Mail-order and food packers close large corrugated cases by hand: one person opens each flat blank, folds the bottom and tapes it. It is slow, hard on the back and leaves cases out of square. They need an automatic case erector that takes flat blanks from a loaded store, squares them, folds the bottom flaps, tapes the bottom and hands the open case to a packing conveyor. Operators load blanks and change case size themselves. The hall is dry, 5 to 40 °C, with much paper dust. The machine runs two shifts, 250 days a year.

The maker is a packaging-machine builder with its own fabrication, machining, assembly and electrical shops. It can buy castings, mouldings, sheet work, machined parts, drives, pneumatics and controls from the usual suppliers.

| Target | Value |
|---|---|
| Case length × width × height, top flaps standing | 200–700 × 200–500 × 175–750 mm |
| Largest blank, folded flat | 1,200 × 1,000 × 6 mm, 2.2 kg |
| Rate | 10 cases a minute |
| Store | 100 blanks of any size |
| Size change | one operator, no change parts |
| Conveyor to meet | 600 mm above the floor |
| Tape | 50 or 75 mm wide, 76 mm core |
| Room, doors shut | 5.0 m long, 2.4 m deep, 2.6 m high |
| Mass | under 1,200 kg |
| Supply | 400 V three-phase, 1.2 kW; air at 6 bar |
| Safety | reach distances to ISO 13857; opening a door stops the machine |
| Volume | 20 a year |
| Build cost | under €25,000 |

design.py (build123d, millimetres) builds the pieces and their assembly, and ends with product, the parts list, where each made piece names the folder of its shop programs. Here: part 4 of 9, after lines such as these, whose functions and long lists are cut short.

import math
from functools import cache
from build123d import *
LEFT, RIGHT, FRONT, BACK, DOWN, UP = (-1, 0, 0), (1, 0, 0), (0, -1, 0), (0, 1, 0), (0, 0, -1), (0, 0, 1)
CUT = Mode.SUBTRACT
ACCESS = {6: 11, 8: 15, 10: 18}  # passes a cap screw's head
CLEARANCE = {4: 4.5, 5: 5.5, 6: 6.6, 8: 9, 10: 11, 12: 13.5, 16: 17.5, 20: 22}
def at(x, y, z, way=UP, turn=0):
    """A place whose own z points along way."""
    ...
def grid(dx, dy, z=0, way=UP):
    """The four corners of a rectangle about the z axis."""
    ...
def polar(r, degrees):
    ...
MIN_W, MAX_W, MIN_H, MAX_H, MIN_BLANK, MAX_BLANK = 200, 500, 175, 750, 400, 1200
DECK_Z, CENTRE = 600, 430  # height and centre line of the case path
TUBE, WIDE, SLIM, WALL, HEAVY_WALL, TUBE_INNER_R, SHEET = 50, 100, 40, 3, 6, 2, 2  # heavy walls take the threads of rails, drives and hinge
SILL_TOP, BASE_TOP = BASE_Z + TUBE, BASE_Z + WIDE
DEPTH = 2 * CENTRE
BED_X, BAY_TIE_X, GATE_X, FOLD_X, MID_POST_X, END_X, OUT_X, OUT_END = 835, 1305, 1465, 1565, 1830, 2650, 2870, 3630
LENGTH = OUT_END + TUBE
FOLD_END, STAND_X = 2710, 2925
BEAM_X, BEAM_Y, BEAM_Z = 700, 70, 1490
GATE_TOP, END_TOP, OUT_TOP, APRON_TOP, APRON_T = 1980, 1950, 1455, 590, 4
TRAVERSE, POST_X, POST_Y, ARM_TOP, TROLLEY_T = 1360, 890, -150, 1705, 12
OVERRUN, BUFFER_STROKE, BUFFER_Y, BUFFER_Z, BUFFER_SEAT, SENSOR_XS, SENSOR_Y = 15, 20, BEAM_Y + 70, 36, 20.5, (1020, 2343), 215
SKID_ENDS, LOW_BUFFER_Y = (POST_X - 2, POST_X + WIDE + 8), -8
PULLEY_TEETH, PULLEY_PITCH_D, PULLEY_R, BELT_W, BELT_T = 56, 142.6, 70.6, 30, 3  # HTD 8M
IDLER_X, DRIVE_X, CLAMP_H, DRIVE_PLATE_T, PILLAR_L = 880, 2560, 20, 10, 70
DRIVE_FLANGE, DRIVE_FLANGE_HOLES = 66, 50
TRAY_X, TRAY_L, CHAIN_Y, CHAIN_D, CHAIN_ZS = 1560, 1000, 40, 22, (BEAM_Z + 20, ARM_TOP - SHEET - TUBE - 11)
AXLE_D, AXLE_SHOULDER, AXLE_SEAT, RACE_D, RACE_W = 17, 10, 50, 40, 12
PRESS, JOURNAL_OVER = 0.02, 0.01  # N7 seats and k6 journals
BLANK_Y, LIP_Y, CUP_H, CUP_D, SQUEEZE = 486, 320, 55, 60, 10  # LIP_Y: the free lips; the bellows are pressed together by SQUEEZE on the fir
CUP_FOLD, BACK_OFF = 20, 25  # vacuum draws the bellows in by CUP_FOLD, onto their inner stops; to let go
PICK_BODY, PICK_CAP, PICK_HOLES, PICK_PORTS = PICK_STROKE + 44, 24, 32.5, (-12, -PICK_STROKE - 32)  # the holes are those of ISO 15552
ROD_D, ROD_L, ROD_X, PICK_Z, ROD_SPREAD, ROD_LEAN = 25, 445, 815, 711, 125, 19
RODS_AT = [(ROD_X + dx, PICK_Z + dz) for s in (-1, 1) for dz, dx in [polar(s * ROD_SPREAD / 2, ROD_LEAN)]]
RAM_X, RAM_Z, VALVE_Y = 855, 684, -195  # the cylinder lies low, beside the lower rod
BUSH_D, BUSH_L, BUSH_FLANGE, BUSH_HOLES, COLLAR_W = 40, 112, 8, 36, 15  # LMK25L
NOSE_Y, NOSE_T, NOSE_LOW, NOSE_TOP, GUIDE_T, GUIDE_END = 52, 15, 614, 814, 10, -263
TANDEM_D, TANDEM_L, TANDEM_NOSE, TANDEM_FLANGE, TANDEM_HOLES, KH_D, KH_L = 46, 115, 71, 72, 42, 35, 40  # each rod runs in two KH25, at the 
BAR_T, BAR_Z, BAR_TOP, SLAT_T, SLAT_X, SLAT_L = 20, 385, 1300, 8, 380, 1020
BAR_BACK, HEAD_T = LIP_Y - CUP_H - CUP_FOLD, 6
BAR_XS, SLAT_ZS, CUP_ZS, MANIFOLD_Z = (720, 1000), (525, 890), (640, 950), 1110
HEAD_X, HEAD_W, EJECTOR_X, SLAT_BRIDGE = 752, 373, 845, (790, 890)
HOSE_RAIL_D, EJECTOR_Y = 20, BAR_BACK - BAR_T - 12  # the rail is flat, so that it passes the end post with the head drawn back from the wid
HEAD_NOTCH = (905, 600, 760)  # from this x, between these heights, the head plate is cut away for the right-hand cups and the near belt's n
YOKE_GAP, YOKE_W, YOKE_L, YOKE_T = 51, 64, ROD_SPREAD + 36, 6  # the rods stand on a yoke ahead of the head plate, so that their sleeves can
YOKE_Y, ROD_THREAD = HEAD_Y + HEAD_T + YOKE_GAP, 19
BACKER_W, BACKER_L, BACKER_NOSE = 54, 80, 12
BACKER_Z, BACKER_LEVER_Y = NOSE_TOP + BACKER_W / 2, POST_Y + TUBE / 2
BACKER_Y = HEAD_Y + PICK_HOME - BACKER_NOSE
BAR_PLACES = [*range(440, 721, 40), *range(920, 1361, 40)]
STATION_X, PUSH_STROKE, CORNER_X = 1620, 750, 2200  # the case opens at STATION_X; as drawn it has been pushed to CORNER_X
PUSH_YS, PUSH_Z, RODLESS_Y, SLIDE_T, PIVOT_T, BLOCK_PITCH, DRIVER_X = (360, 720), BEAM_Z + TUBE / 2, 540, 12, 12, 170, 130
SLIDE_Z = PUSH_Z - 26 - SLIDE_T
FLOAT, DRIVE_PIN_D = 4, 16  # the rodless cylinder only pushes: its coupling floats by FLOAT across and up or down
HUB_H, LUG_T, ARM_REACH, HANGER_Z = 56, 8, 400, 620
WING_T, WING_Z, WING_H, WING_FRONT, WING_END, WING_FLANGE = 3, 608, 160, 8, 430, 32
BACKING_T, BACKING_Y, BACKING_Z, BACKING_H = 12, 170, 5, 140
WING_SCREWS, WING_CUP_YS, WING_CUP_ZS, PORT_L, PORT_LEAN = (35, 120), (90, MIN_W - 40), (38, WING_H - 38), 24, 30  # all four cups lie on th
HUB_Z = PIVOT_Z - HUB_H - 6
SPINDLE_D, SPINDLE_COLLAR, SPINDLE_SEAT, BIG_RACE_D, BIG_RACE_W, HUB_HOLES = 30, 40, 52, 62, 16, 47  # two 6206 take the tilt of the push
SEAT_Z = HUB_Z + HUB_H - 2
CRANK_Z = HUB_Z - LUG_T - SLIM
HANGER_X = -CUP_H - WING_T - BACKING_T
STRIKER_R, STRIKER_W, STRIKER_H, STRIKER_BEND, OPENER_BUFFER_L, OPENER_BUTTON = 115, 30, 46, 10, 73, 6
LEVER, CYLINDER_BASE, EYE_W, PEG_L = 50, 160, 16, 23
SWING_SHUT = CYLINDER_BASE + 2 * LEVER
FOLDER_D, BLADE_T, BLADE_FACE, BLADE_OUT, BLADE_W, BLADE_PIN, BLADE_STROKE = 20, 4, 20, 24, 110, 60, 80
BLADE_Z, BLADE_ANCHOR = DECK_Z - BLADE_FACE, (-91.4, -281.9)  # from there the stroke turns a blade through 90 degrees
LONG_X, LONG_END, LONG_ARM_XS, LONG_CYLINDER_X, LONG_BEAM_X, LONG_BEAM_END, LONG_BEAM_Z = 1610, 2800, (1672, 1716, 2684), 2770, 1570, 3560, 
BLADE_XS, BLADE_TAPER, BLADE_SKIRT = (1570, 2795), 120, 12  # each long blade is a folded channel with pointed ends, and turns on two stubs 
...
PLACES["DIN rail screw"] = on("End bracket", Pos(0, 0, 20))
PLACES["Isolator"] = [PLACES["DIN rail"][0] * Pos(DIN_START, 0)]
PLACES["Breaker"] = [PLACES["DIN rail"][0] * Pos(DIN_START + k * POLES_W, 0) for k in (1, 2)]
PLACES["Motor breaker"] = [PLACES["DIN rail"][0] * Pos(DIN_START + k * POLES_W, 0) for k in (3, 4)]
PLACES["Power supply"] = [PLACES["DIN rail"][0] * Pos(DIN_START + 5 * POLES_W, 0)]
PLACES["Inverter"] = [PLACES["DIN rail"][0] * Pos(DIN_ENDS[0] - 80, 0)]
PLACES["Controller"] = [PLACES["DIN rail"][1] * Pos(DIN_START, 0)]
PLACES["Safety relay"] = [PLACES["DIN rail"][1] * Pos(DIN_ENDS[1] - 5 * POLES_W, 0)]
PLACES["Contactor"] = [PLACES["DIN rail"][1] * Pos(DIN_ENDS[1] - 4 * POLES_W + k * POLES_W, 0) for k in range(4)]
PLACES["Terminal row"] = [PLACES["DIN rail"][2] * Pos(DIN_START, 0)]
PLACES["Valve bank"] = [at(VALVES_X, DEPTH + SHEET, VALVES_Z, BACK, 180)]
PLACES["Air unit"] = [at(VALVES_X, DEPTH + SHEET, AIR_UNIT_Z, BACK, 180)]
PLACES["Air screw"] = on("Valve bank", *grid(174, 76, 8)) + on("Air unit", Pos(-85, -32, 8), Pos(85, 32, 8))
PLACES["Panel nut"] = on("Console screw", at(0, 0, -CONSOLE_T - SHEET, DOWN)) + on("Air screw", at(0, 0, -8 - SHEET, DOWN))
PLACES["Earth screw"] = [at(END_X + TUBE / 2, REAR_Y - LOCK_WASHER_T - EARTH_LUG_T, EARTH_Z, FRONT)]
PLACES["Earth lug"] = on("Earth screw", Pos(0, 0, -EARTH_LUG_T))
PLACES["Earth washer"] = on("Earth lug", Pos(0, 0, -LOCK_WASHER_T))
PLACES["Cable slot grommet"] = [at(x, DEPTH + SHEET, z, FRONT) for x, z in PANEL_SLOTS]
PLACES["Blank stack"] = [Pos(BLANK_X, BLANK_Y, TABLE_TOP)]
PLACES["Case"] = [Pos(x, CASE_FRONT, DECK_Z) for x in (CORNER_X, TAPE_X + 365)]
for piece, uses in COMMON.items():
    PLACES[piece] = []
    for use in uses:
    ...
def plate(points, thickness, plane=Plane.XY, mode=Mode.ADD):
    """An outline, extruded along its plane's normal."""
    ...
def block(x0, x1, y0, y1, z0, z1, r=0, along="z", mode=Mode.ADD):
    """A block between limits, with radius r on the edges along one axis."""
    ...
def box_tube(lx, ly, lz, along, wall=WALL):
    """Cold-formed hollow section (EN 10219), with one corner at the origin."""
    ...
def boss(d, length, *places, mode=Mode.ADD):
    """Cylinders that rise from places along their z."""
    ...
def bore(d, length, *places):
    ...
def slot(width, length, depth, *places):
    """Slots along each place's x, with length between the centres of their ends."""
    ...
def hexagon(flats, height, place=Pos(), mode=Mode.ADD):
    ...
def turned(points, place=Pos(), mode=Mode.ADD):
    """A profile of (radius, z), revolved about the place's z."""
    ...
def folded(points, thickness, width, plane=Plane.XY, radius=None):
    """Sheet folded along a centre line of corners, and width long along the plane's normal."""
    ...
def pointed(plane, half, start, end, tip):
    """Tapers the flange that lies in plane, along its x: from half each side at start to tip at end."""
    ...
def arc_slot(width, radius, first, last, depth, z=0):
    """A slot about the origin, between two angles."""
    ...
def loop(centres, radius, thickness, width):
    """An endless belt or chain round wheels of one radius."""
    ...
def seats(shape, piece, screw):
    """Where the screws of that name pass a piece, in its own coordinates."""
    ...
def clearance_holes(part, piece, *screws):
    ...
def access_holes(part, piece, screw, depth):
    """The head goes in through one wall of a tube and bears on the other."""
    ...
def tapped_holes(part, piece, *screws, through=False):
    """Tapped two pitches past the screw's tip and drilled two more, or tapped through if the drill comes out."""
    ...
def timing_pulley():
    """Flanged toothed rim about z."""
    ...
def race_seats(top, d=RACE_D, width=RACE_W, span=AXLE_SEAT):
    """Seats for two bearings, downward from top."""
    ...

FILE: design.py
def finned_motor(d, length, place):
    """An IEC induction motor along the place's z, with fins, fan cowl and a terminal box toward its y."""
    r, cowl = d / 2, 0.62 * length
    turned([(0, 0), (0.75 * r, 0), (0.75 * r, 12), (r - 12, 18), (r - 12, cowl), (r, cowl), (r, length - 14, 4), (r - 16, length, 4), (0, length)], place)
    with BuildSketch(Plane(place).offset(22)) as fins:
        with PolarLocations(r - 9, 20):
            Rectangle(12, 3)
    extrude(fins.sketch, cowl - 22)
    for ring in (0.25 * r, 0.42 * r, 0.59 * r):  # fan grille
        turned([(ring - 2.5, length - 3), (ring + 2.5, length - 3), (ring + 2.5, length), (ring - 2.5, length)], place, CUT)
    for half, low, high in ((36, r - 24, r + 30), (41, r + 30, r + 50)):
        with BuildSketch(Plane(place * at(0, low, 66, BACK))) as box:
            RectangleRounded(2 * half, 2 * half + 10, 8)
        extrude(box.sketch, high - low)


@cache
def make_carriage_gearmotor():
    with BuildPart() as part:
        block(-55, 55, -55, 55, 0, 10, 12)
        boss(76, 35)
        block(-60, 60, -84, 60, 35, 120, 14)
        finned_motor(140, 290, at(-60, -50, 80, LEFT, 180))
        bore(25.2, 60)
        tapped_holes(part, "Carriage gearmotor", "Gearmotor bolt")
    return part.part


@cache
def make_carriage_drive_shaft():
    with BuildPart() as part:
        turned([(0, 60), (12.5, 60), (12.5, -20), (10, -20), (10, -124), (9, -125), (0, -125)])
        block(6, 12.5, -3, 3, -65, -25)  # DIN 6885 key 6 x 6
    return part.part


@cache
def make_drive_pulley():
    with BuildPart() as part:
        timing_pulley()
        boss(60, 8, Pos(0, 0, -33))
        bore(20, 58, Pos(0, 0, -33))
        block(0, 12.8, -3, 3, -33, AXLE_SEAT / 2, mode=CUT)
        bore(5, 16, at(-15, 0, -26, LEFT))
        tapped_holes(part, "Drive pulley", "Drive set screw")
    return part.part


@cache
def make_idler_pulley():
    with BuildPart() as part:
        timing_pulley()
        race_seats(AXLE_SEAT / 2)
    return part.part


@cache
def make_drive_bearing():
    with BuildPart() as part:
        half = DRIVE_FLANGE / 2
        block(-half, half, -half, half, 0, 8, 8)
        turned([(15, 0), (25, 0), (25, 22, 4), (15, 22)])
        bore(30, 22)
        clearance_holes(part, "Drive bearing", "Drive bearing screw")
    return part.part


@cache
def make_drive_bearing_ring():
    with BuildPart() as part:
        turned([(10, 2), (14.95, 2), (14.95, 34), (10, 34)])
        tapped_holes(part, "Drive bearing ring", "Drive set screw")
    return part.part


@cache
def make_toothed_belt():
    with BuildPart() as part:
        loop([(0, 0), (DRIVE_X - IDLER_X, 0)], PULLEY_R, BELT_T, BELT_W)
    return part.part


@cache
def make_belt_clamp():
    with BuildPart() as part:
        block(-40, 40, -32.5, 32.5, 0, CLAMP_H)
        clearance_holes(part, "Belt clamp", "Belt clamp screw")
    return part.part


@cache
def make_belt_clamp_plate():
    with BuildPart() as part:
        block(-40, 40, -32.5, 32.5, 0, 8, 3)
        clearance_holes(part, "Belt clamp plate", "Belt clamp screw")
    return part.part


@cache
def make_buffer_bracket():
    with BuildPart() as part:
        folded([(-58, LUG_T / 2), (-LUG_T / 2, LUG_T / 2), (-LUG_T / 2, BUFFER_Z + 22)], LUG_T, 54, Plane.XZ.offset(-27), 10)
        bore(BUFFER_SEAT, LUG_T, at(0, 0, BUFFER_Z, LEFT))
        clearance_holes(part, "Buffer bracket", "Buffer bracket screw")
    return part.part


@cache
def make_buffer_lug():
    with BuildPart() as part:
        plate([(-14, -60), (0, -60), (0, 4), (12, 10), (12, BUFFER_Z + 22, 8), (-28, BUFFER_Z + 22, 8), (-28, 10)], LUG_T)
        bore(BUFFER_SEAT, LUG_T, Pos(LOW_BUFFER_Y, BUFFER_Z))
    return part.part


@cache
def make_carriage_buffer():
    with BuildPart() as part:
        turned([(0, -90), (10, -90), (10, 0), (3, 0), (3, BUFFER_STROKE - 6), (8, BUFFER_STROKE - 6), (8, BUFFER_STROKE, 1.5), (0, BUFFER_STROKE)])
    return part.part


@cache
def make_sensor_bracket():
    with BuildPart() as part:
        reach = SENSOR_Y - BEAM_Y - WIDE
        folded([(WALL / 2, -40), (WALL / 2, WALL / 2), (reach + 15, WALL / 2)], WALL, 44, Plane.YZ.offset(-22))
        bore(12.5, WALL, Pos(0, reach))
        clearance_holes(part, "Sensor bracket", "Sensor bracket screw")
    return part.part


@cache
def make_carriage_sensor():
    with BuildPart() as part:
        boss(12, 45, Pos(0, 0, -45))
    return part.part


@cache
def make_chain_tray():
    with BuildPart() as part:
        floor = CHAIN_ZS[0] - CHAIN_D / 2 - SHEET / 2 - BEAM_Z
        folded([(-SHEET / 2, 44), (-SHEET / 2, floor), (-58, floor), (-58, floor + 18)], SHEET, TRAY_L, Plane.YZ)
        clearance_holes(part, "Chain tray", "Chain tray screw")
    return part.part


@cache
def make_junction_box():
    with BuildPart() as part:
        block(-75, 75, -75, 75, 0, 62, 6)
        block(-72, 72, -72, 72, 3, 62, 4, mode=CUT)
        block(-72, -20, -12, 12, 3, 28)  # terminals
        boss(14, 62, *grid(132, 132))
        bore(12, 6, *[at(x, s * 76, 35, FRONT if s > 0 else BACK) for x, s in ((-50, 1), (-20, 1), (-50, -1))], at(-76, 42, 35, RIGHT))
        clearance_holes(part, "Junction box", "Junction box screw")
        tapped_holes(part, "Junction box", "Junction gland", "Junction lid screw")
    return part.part


@cache
def make_junction_lid():
    with BuildPart() as part:
        block(-75, 75, -75, 75, 0, 16, 6)
        block(-58, 58, -58, 58, 0, 13, 4, mode=CUT)
        bore(9, 9, *grid(132, 132, 7))
        clearance_holes(part, "Junction lid", "Junction lid screw")
    return part.part


@cache
def make_junction_gland():
    with BuildPart() as part:
        boss(12, 8, Pos(0, 0, -8))
        hexagon(19, 4)
        turned([(0, 4), (10, 4), (10, 18), (7, 22), (0, 22)])
        bore(7, 30, Pos(0, 0, -8))
    return part.part


# ---- Pick head


def linear_bushing():
    """LMK25L: the flange lies on z = 0 and the sleeve points down."""
    block(-24, 24, -24, 24, 0, BUSH_FLANGE, 5)
    boss(BUSH_D, BUSH_L - BUSH_FLANGE, Pos(0, 0, BUSH_FLANGE - BUSH_L))
    bore(ROD_D + 0.05, BUSH_L, Pos(0, 0, BUSH_FLANGE - BUSH_L))
    bore(9, BUSH_FLANGE, *grid(BUSH_HOLES, BUSH_HOLES, 3))


@cache
def clamp_collar(d):
    """A slit shaft collar with its screw."""
    with BuildPart() as part:
        turned([(d / 2, 0), (d / 2 + 10, 0), (d / 2 + 10, COLLAR_W), (d / 2, COLLAR_W)])
        block(0, d, -0.8, 0.8, 0, COLLAR_W, mode=CUT)
        boss(6, 18, at(d / 2 + 5, -9, COLLAR_W / 2, BACK))
    return part.part


@cache
def make_pick_cup_stem():
    """Hollow stem of a suction cup: M12 through the holder, barb for 8 mm tube."""
    with BuildPart() as part:
        hexagon(19, 18 + CUP_FOLD)
        turned([(0, 0), (6, 0), (6, -30), (4, -30), (4, -42), (0, -42)])
        bore(5, 60 + CUP_FOLD, Pos(0, 0, -42))
    return part.part


@cache
def suction_cup():
    with BuildPart() as part:
        r = CUP_D / 2
        turned([(2.5, 18), (14, 18), (14, 26), (r - 3, 34), (17, 42), (r, CUP_H - 1), (r, CUP_H), (r - 3, CUP_H), (13, 42), (r - 8, 34), (2.5, 26)])
    return part.part


def ejector():
    """Venturi block with solenoid, filter and silencer."""
    block(-45, 45, -11, 11, 0, 24, 3)
    boss(20, 45, at(45, 0, 13, RIGHT))
    boss(12, 16, at(-45, 0, 13, LEFT))
    block(-14, 14, -9, 9, 24, 40, 2)


def clamp_lever(d, length, rise):
    turned([(0, -length), (d / 2, -length), (d / 2, 0), (d / 2 + 5, 0), (d / 2 + 6, 14), (d / 2 + 6, 32, 3), (0, 32)])
    plate([(0, 16), (0, 31), (74, rise, 3), (76, rise - 9, 3)], 12, Plane.XZ.offset(-6))


@cache
def make_clamping_lever():
    with BuildPart() as part:
        clamp_lever(8, 20, 52)
    return part.part


@cache
def make_flat_lever():
    with BuildPart() as part:
        clamp_lever(10, 25, 40)
    return part.part


@cache
def make_guide_plate():
    with BuildPart() as part:
        block(GUIDE_END, NOSE_Y + NOSE_T + 4, 0, NOSE_TOP - NOSE_LOW, 0, GUIDE_T, 4)
        clearance_holes(part, "Guide plate", "Guide plate screw", "Nose plate screw")
        tapped_holes(part, "Guide plate", "Pick valve screw")
    return part.part


@cache
def make_nose_plate():
    with BuildPart() as part:
        block(-60, POST_X - GUIDE_T - ROD_X, PICK_Z - NOSE_TOP, PICK_Z - NOSE_LOW, 0, NOSE_T)
        bore(TANDEM_D, NOSE_T, *[Pos(x - ROD_X, PICK_Z - z) for x, z in RODS_AT])
        bore(16, NOSE_T, Pos(RAM_X - ROD_X, PICK_Z - RAM_Z))
        clearance_holes(part, "Nose plate", "Pick cylinder screw")
        tapped_holes(part, "Nose plate", "Nose plate screw", "Sleeve screw")
    return part.part


@cache
def make_bushing_sleeve():
    with BuildPart() as part:
        r, flange = (TANDEM_D - SLIP) / 2, TANDEM_NOSE + BUSH_FLANGE
        turned([(0, 0), (r - 1, 0), (r, 1), (r, TANDEM_NOSE), (TANDEM_FLANGE / 2, TANDEM_NOSE), (TANDEM_FLANGE / 2, flange), (r, flange), (r, TANDEM_L - 1), (r - 1, TANDEM_L), (0, TANDEM_L)])
        race_seats(TANDEM_L, KH_D, KH_L, TANDEM_L)
        clearance_holes(part, "Bushing sleeve", "Sleeve screw")
    return part.part


@cache
def make_pick_bushing():
    with BuildPart() as part:
        turned([(ROD_D / 2 + 0.025, 0), (KH_D / 2, 0), (KH_D / 2, KH_L), (ROD_D / 2 + 0.025, KH_L)])
    return part.part


@cache
def make_stop_slide():
    with BuildPart() as part:
        half, first, last = BACKER_W / 2, BACKER_LEVER_Y - SIDE_IN - BACKER_Y, BACKER_LEVER_Y + SIDE_OUT - BACKER_Y
        block(first - 18, 0, -half, half, 0, GUIDE_T, 4)
        slot(CLEARANCE[8], last - first, GUIDE_T, Pos((first + last) / 2, 0))
        tapped_holes(part, "Stop slide", "Stop cylinder screw")
    return part.part


@cache
def make_stop_cylinder():
    with BuildPart() as part:
        block(-BACKER_W / 2, BACKER_W / 2, -BACKER_W / 2, BACKER_W / 2, -BACKER_L, 0, 4)
        block(-19, 19, -10, 10, -BACKER_L - 18, -BACKER_L, 2)  # valve
        bore(16.1, 50, Pos(0, 0, -50))
        bore(11, 21, *seats(part.part, "Stop cylinder", "Stop cylinder screw"))
        clearance_holes(part, "Stop cylinder", "Stop cylinder screw")
    return part.part


@cache
def make_stop_plunger():
    with BuildPart() as part:
        turned([(0, -45), (8, -45), (8, 0), (12, 0), (12, BACKER_NOSE, 2), (0, BACKER_NOSE)])
    return part.part


@cache
def make_ball_bushing():
    with BuildPart() as part:
        linear_bushing()
        clearance_holes(part, "Gate bushing", "Gate bushing screw")
    return part.part


@cache
def make_pick_cylinder():
    with BuildPart() as part:
        for z in (-PICK_BODY, -PICK_CAP):  # end caps
            block(-23.5, 23.5, -23.5, 23.5, z, z + PICK_CAP, 5)
        boss(37, PICK_BODY, Pos(0, 0, -PICK_BODY))
        boss(6, PICK_BODY - 2 * PICK_CAP, *grid(PICK_HOLES, PICK_HOLES, PICK_CAP - PICK_BODY))  # tie rods
        boss(13, 18, *[at(0, -23.5, z, FRONT) for z in PICK_PORTS])  # flow valves
        boss(10, 18, *[at(0, -34, z, LEFT) for z in PICK_PORTS])
        bore(12.1, PICK_BODY - 9, Pos(0, 0, 9 - PICK_BODY))
        tapped_holes(part, "Pick cylinder", "Pick cylinder screw")
    return part.part


@cache
def make_pick_piston_rod():
    with BuildPart() as part:
        turned([(0, -354), (6, -354), (6, 0), (5, 0), (5, ROD_THREAD), (0, ROD_THREAD)])
    return part.part


@cache
def make_head_plate():
    with BuildPart() as part:
        low, height = SLAT_ZS[0] + SLIM / 2, SLAT_ZS[1] - SLAT_ZS[0] - SLIM
        u, v0, v1 = HEAD_NOTCH[0] - HEAD_X, HEAD_NOTCH[1] - low, HEAD_NOTCH[2] - low
        plate([(0, 0), (HEAD_W, 0), (HEAD_W, v0, 6), (u, v0, 20), (u, v1, 20), (HEAD_W, v1, 6), (HEAD_W, height), (0, height)], HEAD_T)
        bore(CLEARANCE[10], HEAD_T, Pos(RAM_X - HEAD_X, RAM_Z - low))
        bore(TANDEM_D + 4, HEAD_T, *[Pos(x - HEAD_X, z - low) for x, z in RODS_AT])
    return part.part


@cache
def make_rod_yoke():
    with BuildPart() as part:
        side, mid = (YOKE_W - YOKE_T) / 2, YOKE_T / 2
        folded([(-side, -YOKE_GAP), (-side, mid), (side, mid), (side, -YOKE_GAP)], YOKE_T, YOKE_L, Plane.XZ.offset(-YOKE_L / 2))
        clearance_holes(part, "Rod yoke", "Pick rod screw")
    return part.part


@cache
def make_pick_rod():
    with BuildPart() as part:
        boss(ROD_D, ROD_L)
        tapped_holes(part, "Pick rod", "Pick rod screw")
    return part.part


@cache
def make_cup_slat():
    with BuildPart() as part:
        block(0, SLAT_L, -SLIM / 2, SLIM / 2, 0, SLAT_T, 3)
        for x0, x1 in ((18, SLAT_BRIDGE[0] - SLAT_X), (SLAT_BRIDGE[1] - SLAT_X, SLAT_L - 18)):
            slot(CLEARANCE[8], x1 - x0, SLAT_T, Pos((x0 + x1) / 2, 0))
    return part.part


@cache
def make_cup_bar():
    with BuildPart() as part:
        block(-SLIM / 2, SLIM / 2, 0, BAR_T, 0, BAR_TOP - BAR_Z)
        bore(CLEARANCE[12], BAR_T, *[at(0, 0, z - BAR_Z, BACK) for z in (*CUP_ZS, 735, 1040, 1200)])  # cup places
        clearance_holes(part, "Cup bar", "Hose rail screw")
        tapped_holes(part, "Cup bar", "Bar lever", through=True)
    return part.part


@cache
def make_hose_rail():
    with BuildPart() as part:
        box_tube(SLAT_L + 40, HOSE_RAIL_D, SLIM, "x")
        bore(6, WALL, *[at(x - SLAT_X - 10, HOSE_RAIL_D, SLIM / 2, FRONT) for x in BAR_PLACES if x not in BAR_XS])  # tapped, for other case lengths
        tapped_holes(part, "Hose rail", "Hose rail screw", "Pick ejector screw")
    return part.part


@cache
def tube_plug():
    """End plug for the hose rail; its ribs stand a little over the bore."""
    with BuildPart() as part:
        u, v = HOSE_RAIL_D / 2, SLIM / 2
        rib = WALL - PRESS
        block(-u, u, -v, v, 0, 4, WALL + TUBE_INNER_R)
        block(rib - u, u - rib, rib - v, v - rib, -14, 0, TUBE_INNER_R)
        block(6 - u, u - 6, 6 - v, v - 6, -14, 0, mode=CUT)
    return part.part


@cache
def make_pick_ejector():
    with BuildPart() as part:
        ejector()
        clearance_holes(part, "Pick ejector", "Pick ejector screw")
    return part.part


@cache
def make_pick_valve():
    with BuildPart() as part:
        block(-38, 38, -14, 14, 0, 20, 3)
        clearance_holes(part, "Pick valve", "Pick valve screw")
    return part.part


# ---- Opening arm and pusher


@cache
def make_rodless_beam():
    with BuildPart() as part:
        box_tube(END_X + TUBE - GATE_X, SLIM, SLIM, "x")
        access_holes(part, "Rodless beam", "Rodless screw", SLIM)
        bore(7.5, WALL, *[seat * Pos(0, 0, -WALL) for seat in seats(part.part, "Rodless beam", "Rodless screw")])  # wide, for the scatter of the cylinder's length
    return part.part


@cache
def make_pusher_shaft():
    with BuildPart() as part:
        boss(ROD_D, END_X - GATE_X - TUBE - SHIM)
        tapped_holes(part, "Pusher shaft", "Pusher shaft screw")
    return part.part


@cache
def make_rodless_cylinder():
    with BuildPart() as part:
        half = PUSH_STROKE / 2 + 100
        block(-half, half, -20, 20, 0, 40, 3, "x")
        block(-half + 38, half - 38, -4.1, 4.1, 14, 40, mode=CUT)  # slit for the driver
        boss(12, 12, *[at(s * (half - 12), -20, 20, FRONT) for s in (-1, 1)])  # ports
        tapped_holes(part, "Rodless cylinder", "Rodless screw")
    return part.part


@cache
def make_rodless_driver():
    with BuildPart() as part:
        block(-62, 62, -16, 16, 0, 10.9, 3)
        block(-62, 62, -4, 4, 10.9, 36)
        boss(DRIVE_PIN_D, SLIDE_T + LUG_T + FLOAT, at(0, 0, 0, DOWN))  # the floating coupling's pin
    return part.part


@cache
def make_coupling_fork():
    with BuildPart() as part:
        block(-35, 35, -42, 42, 0, LUG_T, 6)
        slot(DRIVE_PIN_D + 0.1, 2 * FLOAT, LUG_T, Rot(0, 0, 90))
        clearance_holes(part, "Coupling fork", "Fork screw")
    return part.part


@cache
def make_pusher_block():
    with BuildPart() as part:
        plate([(-38, 0), (38, 0), (38, 42), (20, 42), (14, 51), (-14, 51), (-20, 42), (-38, 42)], 130, Plane.YZ.offset(-65))
        bore(ROD_D + 0.05, 130, at(-65, 0, 26, RIGHT))
        tapped_holes(part, "Pusher block", "Pusher block screw")
    return part.part


@cache
def make_pusher_slide():
    with BuildPart() as part:
        block(-70, BLOCK_PITCH + 70, -45, PUSH_YS[1] - PUSH_YS[0] + 45, 0, SLIDE_T, 8)
        for y0, y1 in ((55, 135), (225, 305)):  # lightening
            block(70, BLOCK_PITCH + 30, y0, y1, 0, SLIDE_T, 15, mode=CUT)
        middle = RODLESS_Y - PUSH_YS[0]
        block(DRIVER_X - 69, DRIVER_X + 69, middle - 17 - FLOAT, middle + 17 + FLOAT, 0, SLIDE_T, 12, mode=CUT)  # the driver hangs free over it
        clearance_holes(part, "Pusher slide", "Pusher block screw")
        tapped_holes(part, "Pusher slide", "Pivot lever", "Fork screw")
    return part.part

@cache
def make_pivot_plate():
    with BuildPart() as part:
        ear, reach = LEVER + SWING_SHUT, STRIKER_R + 27
        plate([(-40, -reach, 10), (40, -reach, 10), (40, -40, 25), (reach, -40, 10), (reach, -6, 6), (40, -6, 6),  # the side arm stays ahead of the slide's screws
               (40, ear - 45, 10), (70, ear - 20, 10), (70, ear + 20, 10), (40, ear + 30, 8), (40, 410, 8), (-40, 410, 8)], PIVOT_T)
        slot(CLEARANCE[10], MAX_W / 2 - MIN_W / 2 + 120, PIVOT_T, at(0, 250, 0, UP, 90))  # set to the case's width
        bore(SPINDLE_COLLAR + 0.2, PIVOT_T)
        tapped_holes(part, "Pivot plate", "Buffer bracket screw")
    return part.part


@cache
def make_opener_spindle():
    """Welded flush into the pivot plate, which so passes under the slide for narrow cases."""
    with BuildPart() as part:
        shoulder, r = SLIDE_Z - SEAT_Z, (SPINDLE_D + JOURNAL_OVER) / 2
        end = shoulder + SPINDLE_SEAT - 0.2
        turned([(0, 0), (SPINDLE_COLLAR / 2 - 1, 0), (SPINDLE_COLLAR / 2, 1), (SPINDLE_COLLAR / 2, shoulder), (r, shoulder), (r, end - 0.5), (r - 0.5, end), (0, end)])
        tapped_holes(part, "Opener spindle", "Spindle screw")
    return part.part


@cache
def make_opener_crank():
    with BuildPart() as part:
        box_tube(WIDE, ARM_REACH + 45, SLIM, "y")
        bore(SPINDLE_COLLAR + 4, SLIM, Pos(-HANGER_X, 45))  # the spindle's washer and screw go in from below
    return part.part


@cache
def make_opener_hanger():
    with BuildPart() as part:
        box_tube(SLIM, SLIM, CRANK_Z + SLIM - HANGER_Z, "z", HEAVY_WALL)
        tapped_holes(part, "Opener hanger", "Opener plate screw", "Opener ejector screw")
    return part.part


@cache
def make_opener_lever():
    with BuildPart() as part:
        half, tip, mid = HUB_HOLES + 11, STRIKER_R + STRIKER_W / 2, LUG_T / 2
        heel, root = tip - STRIKER_W, mid + STRIKER_BEND + 2
        plate([(-half, -half, 25), (half, -half, 25), (half, root + 7, 10), (heel, root + 7, 6), (heel, root), (tip, root), (tip, LEVER + 5, 10), (LEVER, LEVER + 24, 12), (20, half, 10), (-half, half, 25)], LUG_T)
        folded([(root, mid), (0, mid), (0, STRIKER_H)], LUG_T, STRIKER_W, Plane.YZ.offset(heel), STRIKER_BEND)  # the tab that meets the shock absorbers
        bore(SPINDLE_COLLAR + 4, LUG_T)
        tapped_holes(part, "Opener lever", "Opener hub screw")
    return part.part


@cache
def make_opener_buffer():
    with BuildPart() as part:
        turned([(0, -OPENER_BUFFER_L), (10, -OPENER_BUFFER_L), (10, 0), (8, 0), (8, OPENER_BUTTON, 1.5), (0, OPENER_BUTTON)])
    return part.part


@cache
def make_cylinder_peg():
    with BuildPart() as part:
        turned([(0, 0), (10, 0), (10, PEG_L - 0.5), (9.5, PEG_L), (0, PEG_L)])
        tapped_holes(part, "Cylinder peg", "Pivot screw")
    return part.part


@cache
def make_opener_hub():
    with BuildPart() as part:
        turned([(0, 0), (HUB_HOLES + 9, 0), (HUB_HOLES + 9, 9), (38, 9), (38, HUB_H - 1), (37, HUB_H), (0, HUB_H)])
        race_seats(SEAT_Z - HUB_Z, BIG_RACE_D, BIG_RACE_W, SPINDLE_SEAT)
        clearance_holes(part, "Opener hub", "Opener hub screw")
    return part.part


@cache
def make_hub_inner_ring():
    with BuildPart() as part:
        turned([(SPINDLE_D / 2, 0), (20.2, 0), (20.2, BIG_RACE_W), (SPINDLE_D / 2, BIG_RACE_W)])
    return part.part


@cache
def make_hub_outer_ring():
    with BuildPart() as part:
        turned([(20.3, 0.3), (26, 0.3), (26, 0), (BIG_RACE_D / 2, 0), (BIG_RACE_D / 2, BIG_RACE_W), (26, BIG_RACE_W), (26, BIG_RACE_W - 0.3), (20.3, BIG_RACE_W - 0.3)])
    return part.part


@cache
def make_hub_spacer():
    with BuildPart() as part:
        bore_r, length = SPINDLE_D / 2 + 0.1, SPINDLE_SEAT - 2 * BIG_RACE_W
        turned([(bore_r, 0), (19, 0), (19, length), (bore_r, length)])
    return part.part


@cache
def make_spindle_washer():
    with BuildPart() as part:
        turned([(5.25, 0), (20, 0), (20, 3), (5.25, 3)])
    return part.part


@cache
def make_opener_plate():
    with BuildPart() as part:
        mid = WING_T / 2
        folded([(WING_END, mid), (WING_FRONT + mid, mid), (WING_FRONT + mid, WING_FLANGE)], WING_T, WING_H, Plane.XZ.offset(-WING_H), 8)
        bore(6, WING_T, *[Pos(y, z) for y in WING_CUP_YS for z in WING_CUP_ZS])  # flush studs for the cups
        clearance_holes(part, "Opener plate", "Opener plate screw", "Opener backing screw")
    return part.part


@cache
def make_opener_backing():
    with BuildPart() as part:
        block(0, ARM_REACH - BACKING_Y, 0, BACKING_H, 0, BACKING_T, 4)
        clearance_holes(part, "Opener backing", "Opener plate screw")
        tapped_holes(part, "Opener backing", "Opener backing screw")
    return part.part


@cache
def make_opener_cup_stem():
    """Holder of a suction cup; its valve and the passage to the port aren't drawn"""
    with BuildPart() as part:
        hexagon(19, 18)
        boss(12, PORT_L, at(0, 0, 9, RIGHT))  # push-in port for 8 mm tube
        bore(8, 12, at(PORT_L, 0, 9, LEFT))
        bore(6, 15)
    return part.part


# ---- Flap folders


@cache
def make_folder_beam():
    with BuildPart() as part:
        box_tube(FOLD_END - FOLD_X - TUBE, TUBE, TUBE, "x", HEAVY_WALL)
    return part.part


@cache
def make_folder_base():
    with BuildPart() as part:
        head, tail, front, back = 85, SWING_SHUT + LEVER + 20, SHORT_BEARINGS[0] - 14, SHORT_BEARINGS[1] + 14
        plate([(-head, front, 8), (head, front, 8), (head, -SHORT_LEVER_Y, 6), (tail, -SHORT_LEVER_Y, 4), (tail, SHORT_LEVER_Y, 4), (head, SHORT_LEVER_Y, 6), (head, back, 8), (-head, back, 8)], FOLDER_BASE_T)
        block(-68, 68, SHORT_LEVER_Y - 2, SHORT_LEVER_Y + 28, 0, FOLDER_BASE_T, 2, mode=CUT)  # the lever swings through it
        tapped_holes(part, "Folder base", "Pillow screw")
    return part.part


@cache
def make_folder_cheek():
    with BuildPart() as part:
        block(0, CHEEK_L, 0, LUG_T, 0, CHEEK_H)
        tapped_holes(part, "Folder cheek", "Folder lever")
    return part.part


@cache
def make_short_anchor():
    with BuildPart() as part:
        top = SILL_TOP + FOLDER_BASE_T - SHORT_Z + LEVER
        plate([(-15, -15, 10), (20, -15, 10), (20, top), (-15, top)], LUG_T)
        tapped_holes(part, "Short anchor", "Pivot screw")
    return part.part


@cache
def make_long_anchor():
    with BuildPart() as part:
        root = -TUBE - BLADE_ANCHOR[0]
        plate([(-13, -13, 8), (root, -22), (root, 4), (5, 13, 8), (-13, 13, 8)], LUG_T)
        tapped_holes(part, "Long anchor", "Pivot screw")
    return part.part


@cache
def make_pillow_block():
    with BuildPart() as part:
        block(-10, 10, -50, 50, 0, 9, 4)
        block(-10, 10, -25, 25, 0, PILLOW_H)
        boss(50, 20, at(-10, 0, PILLOW_H, RIGHT))
        bore(28, 20, at(-10, 0, PILLOW_H, RIGHT))
        clearance_holes(part, "Pillow block", "Pillow screw")
    return part.part


@cache
def make_pillow_ring():
    with BuildPart() as part:
        turned([(FOLDER_D / 2, -11), (13.95, -11), (13.95, 19), (FOLDER_D / 2, 19)])
        tapped_holes(part, "Pillow ring", "Pillow ring screw")
    return part.part


@cache
def make_short_shaft():
    with BuildPart() as part:
        boss(FOLDER_D, SHORT_BEARINGS[1] - SHORT_BEARINGS[0] + 32)
    return part.part


@cache
def make_short_arm():
    with BuildPart() as part:
        plate([(-19, 19, 14), (30, 19, 10), (50, PADDLE_Z), (PADDLE_TO - 10, PADDLE_Z), (PADDLE_TO - 10, -4, 4), (-19, -20, 14)], LUG_T)
        bore(FOLDER_D + 0.2, LUG_T)
    return part.part


@cache
def make_short_lever():
    with BuildPart() as part:
        tip = math.hypot(LEVER, LEVER) + 13
        plate([(-19, -20, 16), (tip, -12, 10), (tip, 12, 10), (-19, 20, 16)], LUG_T)
        bore(FOLDER_D + 0.2, LUG_T)
        tapped_holes(part, "Short lever", "Pivot screw")
    return part.part


@cache
def make_short_paddle():
    with BuildPart() as part:
        block(PADDLE_FROM, PADDLE_TO, -PADDLE_W / 2, PADDLE_W / 2, 0, LUG_T, 10)
        tapped_holes(part, "Short paddle", "Finger pivot screw", "Finger lever")
    return part.part


@cache
def make_paddle_finger():
    with BuildPart() as part:
        half, heel, way = FINGER_W / 2, Vector(FINGER_L - PADDLE_T / 2, PADDLE_T / 2), Vector(*polar(1, 90 + SHOE_LEAN))
        folded([(-14, heel.Y), heel, heel + way * SHOE_H], PADDLE_T, FINGER_W, Plane.XZ.offset(-half), 4)
        pointed(Plane.XY, half, 45, -14, 14)
        pointed(Plane((heel.X, 0, heel.Y), x_dir=(way.X, 0, way.Y), z_dir=(-way.Y, 0, way.X)), half, 24, SHOE_H, 4)
        arc_slot(CLEARANCE[8], FINGER_CLAMP_R, -FINGER_SPLAY / 2, FINGER_SPLAY / 2, PADDLE_T)
        clearance_holes(part, "Paddle finger", "Finger pivot screw")
    return part.part


@cache
def make_blade_shaft():
    with BuildPart() as part:
        boss(FOLDER_D, KICKER_L)
        tapped_holes(part, "Blade shaft", "Pivot screw")
    return part.part


@cache
def make_blade_rib():
    """Joins a blade to its stub; one on each blade is also its lever."""
    with BuildPart() as part:
        top = BLADE_FACE - BLADE_T
        plate([(-17, -17, 14), (BLADE_PIN + 14, -13, 10), (BLADE_PIN + 24, top), (-17, top, 14)], LUG_T)
        bore(FOLDER_D + 0.2, LUG_T)
        tapped_holes(part, "Blade rib", "Pivot screw")
    return part.part


@cache
def make_folding_bar():
    """Folds a long flap, and then carries the case to the deck."""
    with BuildPart() as part:
        half, mid, edge, skirt, top = (BLADE_XS[1] - BLADE_XS[0]) / 2, BLADE_FACE - BLADE_T / 2, BLADE_W - BLADE_T / 2, -17 - BLADE_T / 2, BLADE_W - 12
        folded([(skirt, -BLADE_SKIRT), (skirt, mid), (top, mid)], BLADE_T, 2 * half, Plane.XY.offset(-half), 5)
        folded([(top - 20, mid), (edge, mid), (edge, 0)], BLADE_T, 2 * (half - BLADE_TAPER), Plane.XY.offset(BLADE_TAPER - half), 5)  # lip
        for s in (-1, 1):
            plate([(top, s * (half - BLADE_TAPER)), (top, s * half), (4, s * half)], BLADE_T, Plane.XZ.offset(-BLADE_FACE), CUT)
    return part.part


@cache
def make_flap_plough():
    with BuildPart() as part:
        foot = Vector(-PADDLE_T / 2, TUBE / 2 + 8)
        ridge = foot + Vector(*polar(PLOUGH_W, PLOUGH_SLOPE))
        slope = [foot + Vector(*polar(r, PLOUGH_SLOPE)) for r in (PLOUGH_W - 30, PLOUGH_W - 6)]
        folded([(foot.X, -17), foot, slope[1]], PADDLE_T, PLOUGH_L, Plane.XY.offset(-PLOUGH_L / 2), 4)
        pointed(Plane(foot, x_dir=ridge - foot, z_dir=polar(1, PLOUGH_SLOPE + 90)), PLOUGH_L / 2, 16, PLOUGH_W - 6, PLOUGH_L / 2 - PLOUGH_TAPER)
        folded([slope[0], ridge, ridge + Vector(0, PLOUGH_LIP)], PADDLE_T, PLOUGH_L - 2 * PLOUGH_TAPER, Plane.XY.offset(PLOUGH_TAPER - PLOUGH_L / 2), 4)  # lip
        clearance_holes(part, "Flap plough", "Plough screw")
    return part.part


@cache
def make_long_beam():
    with BuildPart() as part:
        box_tube(LONG_BEAM_END - LONG_BEAM_X, TUBE, TUBE, "x")
        access_holes(part, "Long beam", "Long beam screw", TUBE)
        clearance_holes(part, "Long beam", "Long beam screw")
        tapped_holes(part, "Long beam", "Glide screw", "Plough screw")
    return part.part


@cache
def make_beam_glide():
    """The free end of a long beam rests on it, and slides on the cross member."""
    with BuildPart() as part:
        block(-GLIDE_L / 2, GLIDE_L / 2, -GLIDE_L / 2, GLIDE_L / 2, 0, LONG_BEAM_Z - SILL_TOP)
        bore(ACCESS[6], 10, *[Pos(x, 0) for x in (-10, 10)])  # counterbores
        clearance_holes(part, "Beam glide", "Glide screw")
    return part.part


@cache
def make_long_stand():
    with BuildPart() as part:
        foot = LONG_BEAM_Z + TUBE - BLADE_Z
        plate([(-45, foot), (-5, foot), (15, foot + 30, 10), (15, 15, 14), (-15, 15, 14), (-15, foot + 45, 10), (-45, foot + 15)], STAND_T)
        bore(BUSH_SEAT, STAND_T)
    return part.part


@cache
def make_kicker_stand():
    with BuildPart() as part:
        foot = SILL_TOP - BLADE_Z
        plate([(-26, foot), (14, foot), (14, 15, 12), (-15, 15, 12), (-15, foot + 60)], STAND_T)
        bore(BUSH_SEAT, STAND_T)
    return part.part


@cache
def make_kicker_anchor():
    with BuildPart() as part:
        root, top = FOLD_X - KICKER_X - BLADE_ANCHOR[0], SILL_TOP - 5 - BLADE_Z - BLADE_ANCHOR[1]
        plate([(-13, 13, 8), (-13, -15, 10), (root - 25, top - SLIM, 10), (root, top - SLIM), (root, top), (15, -5, 10), (8, 13, 8)], LUG_T)
        tapped_holes(part, "Kicker anchor", "Pivot screw")
    return part.part


@cache
def make_kicker_blade():
    with BuildPart() as part:
        mid = BLADE_FACE - BLADE_T / 2
        knee, way = Vector(KICKER_FLAT, mid), Vector(*polar(1, -30))
        folded([(0, mid), (KICKER_FLAT - 6, mid)], BLADE_T, KICKER_W, Plane.XY.offset(-KICKER_W / 2))
        pointed(Plane((0, mid, 0), x_dir=RIGHT, z_dir=BACK), KICKER_W / 2, 30, KICKER_FLAT - 6, 20)
        folded([(KICKER_FLAT - 20, mid), knee, knee + way * KICKER_TIP], BLADE_T, 40, Plane.XY.offset(-20), 5)
        pointed(Plane(knee, x_dir=way, z_dir=(-way.Y, way.X, 0)), 20, 15, KICKER_TIP, 4)
    return part.part


@cache
def make_blade_bush():
    with BuildPart() as part:
        turned([(5.02, -1.5), (9, -1.5), (9, 0), (BUSH_SEAT / 2 + PRESS, 0), (BUSH_SEAT / 2 + PRESS, STAND_T - 0.5), (BUSH_SEAT / 2 - 0.3, STAND_T), (5.02, STAND_T)])
    return part.part


# ---- Side belts and tape head


def side_housing(s):
    """Angle over a side belt, from the idler's axis; s is 1 where the case lies toward +y."""
    web, end = s * (SIDE_T / 2 - SIDE_WEB), SIDE_SPAN + 55
    folded([(web, SIDE_T), (web, SIDE_H - SIDE_T / 2), (s * SIDE_LIP, SIDE_H - SIDE_T / 2)], SIDE_T, end + 40, Plane.YZ.offset(-40))
    edge = Plane.XZ.offset(SIDE_WEB - 10 if s > 0 else -SIDE_WEB)
    plate([(-40, 0), (70, 0), (70, SIDE_H), (-40, SIDE_H)], 10, edge, CUT)  # open at the entry
    plate([(end, 0), (end, SIDE_H), (SIDE_SPAN - 35, SIDE_H), (SIDE_SPAN - 35, SIDE_H - 10), (SIDE_SPAN - 125, 10), (SIDE_SPAN - 125, 0)], 10, edge, CUT)
    slot(CLEARANCE[10], 20, SIDE_T, Pos(0, 0, SIDE_H - SIDE_T))  # belt tension
    plate([(-40, s * (SIDE_LIP - ENTRY_TAPER)), (20, s * SIDE_LIP), (-40, s * SIDE_LIP)], SIDE_H, mode=CUT)
    bore(28, SIDE_H, Pos(SIDE_SPAN, 0))


def side_carrier(s):
    """Upright plate that carries a belt on the cross shafts."""
    web, low, shafts = s * (CARRIER_T / 2 - CARRIER_Y), LONG_BEAM_Z - SIDE_Z, WIDTH_Z - SIDE_Z
    x0, x1, face = WIDTH_SCREW_XS[0] - 28 - SIDE_IDLER_X, CROSS_SHAFT_XS[1] + 36 - SIDE_IDLER_X, Plane.XZ.offset(-50)
    folded([(web, low), (web, -CARRIER_T / 2), (s * 42, -CARRIER_T / 2)], CARRIER_T, x1 - x0, Plane.YZ.offset(x0), 8)
    plate([(x0, 0), (x0, shafts + 48), (440, -20), (440, 0)], 100, face, CUT)
    plate([(x1, 0), (x1, shafts + 48), (1010, -20), (1010, 0)], 100, face, CUT)
    plate([(540, shafts + 3, 20), (1040, shafts + 3, 20), (930, -60, 20), (540, -60, 20)], 100, face, CUT)
    for xs, d in ((WIDTH_SCREW_XS, NUT_D + 0.5), (CROSS_SHAFT_XS, BUSH_D + 0.3)):
        bore(d, 100, *[at(x - SIDE_IDLER_X, -50, shafts, BACK) for x in xs])


def side_gearmotor(s):
    """Worm gearbox with its output flange on z = 0 and the motor lying toward -x."""
    block(-48, 48, -42, 42, 0, 7, 8)
    boss(54, 45)
    block(-40, 40, -50 - 20 * s, 50 - 20 * s, 45, GEAR_TOP, 14)
    finned_motor(122, 192, at(-40, -30 * s, 78, LEFT, 180))
    bore(GEAR_HUB_D + 2, GEAR_HUB_Z)
    bore(GEAR_HUB_D + 0.1, GEAR_TOP)


def lead_screw(*steps):
    """A trapezoidal screw along z: (diameter, length) of journals and thread in turn."""
    z = 0
    for d, length in steps:
        boss(d, length, Pos(0, 0, z))
        z += length


def lead_nut():
    """Bronze nut with its flange on z = 0."""
    block(-28, 28, -17, 17, 0, 10, 8)
    boss(NUT_D, 35, Pos(0, 0, -20))
    bore(SCREW_D + 0.1, 35, Pos(0, 0, -20))


def flange_bearing():
    plate([(-46, 0, 8), (0, -20, 16), (46, 0, 8), (0, 20, 16)], 8)
    boss(30, FLANGE_H)
    bore(JOURNAL_D + 0.1, FLANGE_H)


def sprocket():
    boss(38, SPROCKET_L)
    boss(2 * SPROCKET_R, 7)
    bore(8.6, 7, *[Rot(0, 0, 360 * k / SPROCKET_TEETH) * Pos(SPROCKET_R - 2.4, 0) for k in range(SPROCKET_TEETH)])
    bore(JOURNAL_D, SPROCKET_L)


@cache
def make_near_belt_housing():
    with BuildPart() as part:
        side_housing(1)
        clearance_holes(part, "Near belt housing", "Backing screw")
        tapped_holes(part, "Near belt housing", "Side motor bolt")
    return part.part


@cache
def make_far_belt_housing():
    with BuildPart() as part:
        side_housing(-1)
        clearance_holes(part, "Far belt housing", "Backing screw")
        tapped_holes(part, "Far belt housing", "Side motor bolt")
    return part.part


@cache
def make_belt_floor():
    """Welded under the housing, and turned over for the far side."""
    with BuildPart() as part:
        plate([(-28, -28, 12), (70, -SIDE_WEB), (SIDE_SPAN - 125, -SIDE_WEB), (SIDE_SPAN - 115, 10 - SIDE_WEB), (SIDE_SPAN + 55, 10 - SIDE_WEB, 6), (SIDE_SPAN + 55, SIDE_LIP, 6), (20, SIDE_LIP, 20), (-28, 28, 12)], SIDE_T)
        slot(CLEARANCE[8], 20, SIDE_T, Pos())  # belt tension
        bore(28, SIDE_T, Pos(SIDE_SPAN, 0))
        clearance_holes(part, "Belt floor", "Backing screw")
        tapped_holes(part, "Belt floor", "Steady housing screw")
    return part.part


@cache
def make_near_carrier():
    with BuildPart() as part:
        side_carrier(1)
        tapped_holes(part, "Near carrier", "Backing screw", "Side bushing screw", "Width nut screw", "Long beam screw")
    return part.part


@cache
def make_far_carrier():
    with BuildPart() as part:
        side_carrier(-1)
        tapped_holes(part, "Far carrier", "Backing screw", "Side bushing screw", "Width nut screw", "Long beam screw")
    return part.part


@cache
def make_belt_backing():
    with BuildPart() as part:
        box_tube(SIDE_SPAN - 135, SLIM, SIDE_H - 2 * SIDE_T, "x")
        clearance_holes(part, "Belt backing", "Backing screw")
    return part.part


@cache
def make_side_belt():
    with BuildPart() as part:
        loop([(0, 0), (SIDE_SPAN, 0)], SIDE_R, BELT_T, SIDE_BELT_W)
    return part.part


def side_pulley():
    """Crowned, so that the belt runs to the middle, and flanged below, so that it can't drop."""
    height, edge, rim = SIDE_H - 2 * SIDE_T - 4, SIDE_R - CROWN, SIDE_R + SIDE_FLANGE
    turned([(0, 0), (rim - 0.5, 0), (rim, 0.5), (rim, SIDE_FLANGE), (edge, SIDE_FLANGE), (SIDE_R, 26), (SIDE_R, height - 26), (edge, height - 1), (edge - 1, height), (0, height)])
    return height


@cache
def make_side_idler():
    with BuildPart() as part:
        race_seats(side_pulley() + 2 - AXLE_SHOULDER)
    return part.part


@cache
def make_side_drive_pulley():
    with BuildPart() as part:
        height = side_pulley()
        bore(SIDE_BORE, height)
        block(0, SIDE_KEY_TO, -SIDE_KEY / 2, SIDE_KEY / 2, 0, height, mode=CUT)  # DIN 6885 keyway
    return part.part


@cache
def make_near_gearmotor():
    with BuildPart() as part:
        side_gearmotor(1)
        clearance_holes(part, "Near gearmotor", "Side motor bolt")
    return part.part


@cache
def make_gear_hub():
    with BuildPart() as part:
        turned([(GEAR_BORE / 2, GEAR_HUB_Z), (GEAR_HUB_D / 2, GEAR_HUB_Z), (GEAR_HUB_D / 2, GEAR_TOP), (GEAR_BORE / 2, GEAR_TOP)])
        block(0, GEAR_KEY_TO, -GEAR_KEY / 2, GEAR_KEY / 2, GEAR_HUB_Z, GEAR_TOP, mode=CUT)
    return part.part


@cache
def make_side_drive_shaft():
    """It carries the pulley, stands in the steady bearing, and a screw draws its collar up against the gearbox's hollow output."""
    with BuildPart() as part:
        journal, seat, stub = (AXLE_D + JOURNAL_OVER) / 2, (SIDE_BORE - SLIP) / 2, (GEAR_BORE - SLIP) / 2
        step, low, high, top = (SIDE_SHAFT_LOW + z for z in (SIDE_T + 3 - SIDE_H, -SIDE_T - 2, GEAR_HUB_Z, GEAR_TOP - 0.8))
        turned([(0, 0), (journal - 0.5, 0), (journal, 0.5), (journal, step), (seat, step + 1), (seat, low), (GEAR_HUB_D / 2, low), (GEAR_HUB_D / 2, high), (stub, high), (stub, top - 0.5), (stub - 0.5, top), (0, top)])
        for width, length, floor, z in SIDE_KEYS:
            slot(width, length - width, width, at(floor, 0, z, RIGHT, 90))
        tapped_holes(part, "Side drive shaft", "End screw", "Gear hub screw")
    return part.part


@cache
def parallel_key(width, length):
    """DIN 6885 A"""
    with BuildPart() as part:
        with BuildSketch() as sketch:
            SlotOverall(length, width)
        extrude(sketch.sketch, width)
    return part.part


@cache
def make_far_gearmotor():
    with BuildPart() as part:
        side_gearmotor(-1)
        clearance_holes(part, "Far gearmotor", "Side motor bolt")
    return part.part


@cache
def make_steady_housing():
    with BuildPart() as part:
        turned([(17, 0), (36, 0), (36, 7), (24, 7), (24, 33), (23, 34), ((RACE_D - PRESS) / 2, 34), ((RACE_D - PRESS) / 2, 20), (17, 20)])
        clearance_holes(part, "Steady housing", "Steady housing screw")
    return part.part


@cache
def make_cross_shaft():
    with BuildPart() as part:
        boss(ROD_D, DEPTH - 2 * APRON_T)
        tapped_holes(part, "Cross shaft", "Cross shaft screw")
    return part.part


@cache
def make_width_screw():
    with BuildPart() as part:
        block(-SQUARE / 2, SQUARE / 2, -SQUARE / 2, SQUARE / 2, 0, SQUARE_L)  # takes the loose crank
        boss(JOURNAL_D, 75 + CENTRE - 0.5 - SQUARE_L, Pos(0, 0, SQUARE_L))
        boss(SCREW_D, CENTRE - COUPLING_L / 2 - TUBE - FLANGE_H, Pos(0, 0, 75 + TUBE + FLANGE_H))
    return part.part


@cache
def make_second_width_screw():
    with BuildPart() as part:
        lead_screw((JOURNAL_D, 5 + 2 * APRON_T + FLANGE_H + COLLAR_ROOM), (SCREW_D, CENTRE - COUPLING_L / 2 - 2 * APRON_T - FLANGE_H - COLLAR_ROOM), (JOURNAL_D, COUPLING_L / 2 - 0.5))
    return part.part


def far_half(wall):
    """From the middle of the machine; the thread ends END_PLAY short of the rear bearing, which stands wall inside the frame's back."""
    thread = DEPTH - wall - END_PLAY - CENTRE - COUPLING_L / 2
    lead_screw((JOURNAL_D, COUPLING_L / 2 - 0.5), (SCREW_D, thread), (JOURNAL_D, SCREW_TAIL - CENTRE - COUPLING_L / 2 - thread))


@cache
def make_far_width_screw():
    with BuildPart() as part:
        far_half(0)
        tail = SCREW_TAIL - CENTRE - 0.5
        block(-SQUARE / 2, SQUARE / 2, -SQUARE / 2, SQUARE / 2, tail, tail + SQUARE_L)  # the loose crank is kept here
    return part.part


@cache
def make_second_far_screw():
    with BuildPart() as part:
        far_half(APRON_T)
    return part.part


@cache
def make_width_coupling():
    with BuildPart() as part:
        turned([(JOURNAL_D / 2, 0), (17, 0), (17, COUPLING_L), (JOURNAL_D / 2, COUPLING_L)])
        block(0, 17, -0.8, 0.8, 0, COUPLING_L, mode=CUT)
        boss(5, 18, *[at(12, -9, z, BACK) for z in (6, 18, 32, 44)])  # clamp screws
    return part.part


@cache
def make_loose_crank():
    """Fits the width screw at either end, and the gate screw."""
    with BuildPart() as part:
        boss(30, 24)
        plate([(0, -12), (LOOSE_CRANK_R + 12, -10, 8), (LOOSE_CRANK_R + 12, 10, 8), (0, 12)], 10, Plane.XY.offset(14))
        turned([(0, 24), (8, 24), (11, 32), (11, 88, 5), (0, 88)], Pos(LOOSE_CRANK_R, 0))
        block(-SQUARE / 2 - 0.05, SQUARE / 2 + 0.05, -SQUARE / 2 - 0.05, SQUARE / 2 + 0.05, 0, 24, mode=CUT)
        bore(5, 10, at(-SQUARE / 2, 0, 9, LEFT))
    return part.part


@cache
def make_width_nut():
    with BuildPart() as part:
        lead_nut()
        clearance_holes(part, "Width nut", "Width nut screw")
    return part.part


@cache
def make_width_chain():
    with BuildPart() as part:
        loop([(0, 0), (WIDTH_SCREW_XS[1] - WIDTH_SCREW_XS[0], 0)], SPROCKET_R, 11, 8)
    return part.part


@cache
def make_width_counter():
    with BuildPart() as part:
        block(-24, 24, -26, 42, 0, 36, 8)
        block(-16, 16, 40, 42, 10, 26, mode=CUT)  # window
        bore(JOURNAL_D + 0.1, 36)
        bore(10, 28, Pos(0, 26, 8))
        clearance_holes(part, "Width counter", "Counter screw")
    return part.part


@cache
def make_deck_post():
    with BuildPart() as part:
        box_tube(TUBE, TUBE, DECK_Z - DECK_T - 24 - SILL_TOP, "z")
    return part.part


@cache
def make_deck_bearer():
    with BuildPart() as part:
        block(-TUBE / 2, TUBE / 2, DECK_T - DECK_W / 2, DECK_W / 2 - DECK_T, 0, 20)
        tapped_holes(part, "Deck bearer", "Deck screw")
    return part.part


@cache
def make_deck():
    with BuildPart() as part:
        side, top = (DECK_W - DECK_T) / 2, -DECK_T / 2
        folded([(-side, -42), (-side, top), (side, top), (side, -42)], DECK_T, LENGTH - DECK_X - 50, Plane.YZ.offset(50))
        folded([(0, -25), (46, top), (60, top)], DECK_T, DECK_W - 16, Plane.XZ.offset(8 - DECK_W / 2))  # ramp
        block(TAPE_X - DECK_X - 1, TAPE_X + TAPE_L + 1 - DECK_X, -TAPE_W / 2 - 1, TAPE_W / 2 + 1, -DECK_T, 0, 3, mode=CUT)
        clearance_holes(part, "Deck", "Deck screw")
    return part.part


@cache
def make_tape_head_rod():
    with BuildPart() as part:
        boss(12, DECK_W - 2 * DECK_T)
        tapped_holes(part, "Tape head rod", "Deck screw")
    return part.part

@cache
def make_tape_head():
    """The length of tape from the roll to the front roller isn't drawn"""
    with BuildPart() as part:
        inner = TAPE_W / 2 - 3
        for y in (TAPE_W / 2, -inner):  # cheeks, with notches that drop over the rods
            plate([(0, -2), (TAPE_L, -2), (TAPE_L, -50), (TAPE_L - 50, -140), (40, -140), (0, -50)], 3, Plane.XZ.offset(-y))
            for x in TAPE_RODS:
                block(x - 6.1, x + 6.1, y - 3, y, -140, -19, mode=CUT)
        boss(10, 2 * inner, *[at(x, -inner, WIPER_Z, BACK) for x in WIPER_XS])  # the arms' axles
        boss(10, inner + 42, *[at(WIPER_XS[0], -inner, WIPER_Z, FRONT, turn) * at(70, s * (WIPER_W / 2 + 5), 0, DOWN) for turn, s in ((WIPER_UP, 1), (WIPER_UP - WIPER_SWING, -1))])  # stops
        for d, x in ((10, KNIFE_X), (6, KNIFE_X + KNIFE_STOP)):  # the blade's pivot and stop
            boss(d, 4.5, at(x, inner, KNIFE_Z, FRONT))
        for spring in PLACES["Tape spring"]:  # anchors; that of the arms' spring stands in both cheeks
            x, y, z = (PLACES["Tape head"][0].inverse() * spring * Pos(SPRING_L, 0)).position
            boss(6, inner - y + 6 if y > 0 else 2 * inner, at(x, inner, z, FRONT))
        block(385, 397, -inner, inner, -30, -1)  # brush
        plate([(190, -125), (230, -125), (230, REEL_Z - 20, 15), (190, REEL_Z - 20, 15)], 6, Plane.XZ.offset(-inner))  # reel arm
        boss(76, 69, at(210, -25, REEL_Z, BACK))  # reel for a 76 mm core
    return part.part


@cache
def make_tape_arm():
    with BuildPart() as part:
        for z in (-42, 39):  # side plates, each with a rocker for the link
            with BuildSketch(Plane.XY.offset(z)) as side:
                SlotCenterPoint((WIPER_L / 2, 0), (WIPER_L, 0), WIPER_W)
                SlotCenterPoint((0, 0), polar(ROCKER_R, ROCKER_TURN), 14)
            extrude(side.sketch, 3)
        boss(16, 80, Pos(0, 0, -40))
        boss(10, 80, Pos(WIPER_L, 0, -40))  # the roller's axle
        bore(10.1, 84, Pos(0, 0, -42))
        bore(6.1, 84, *[Pos(*polar(s * ROCKER_R, ROCKER_TURN), -42) for s in (-1, 1)])
    return part.part
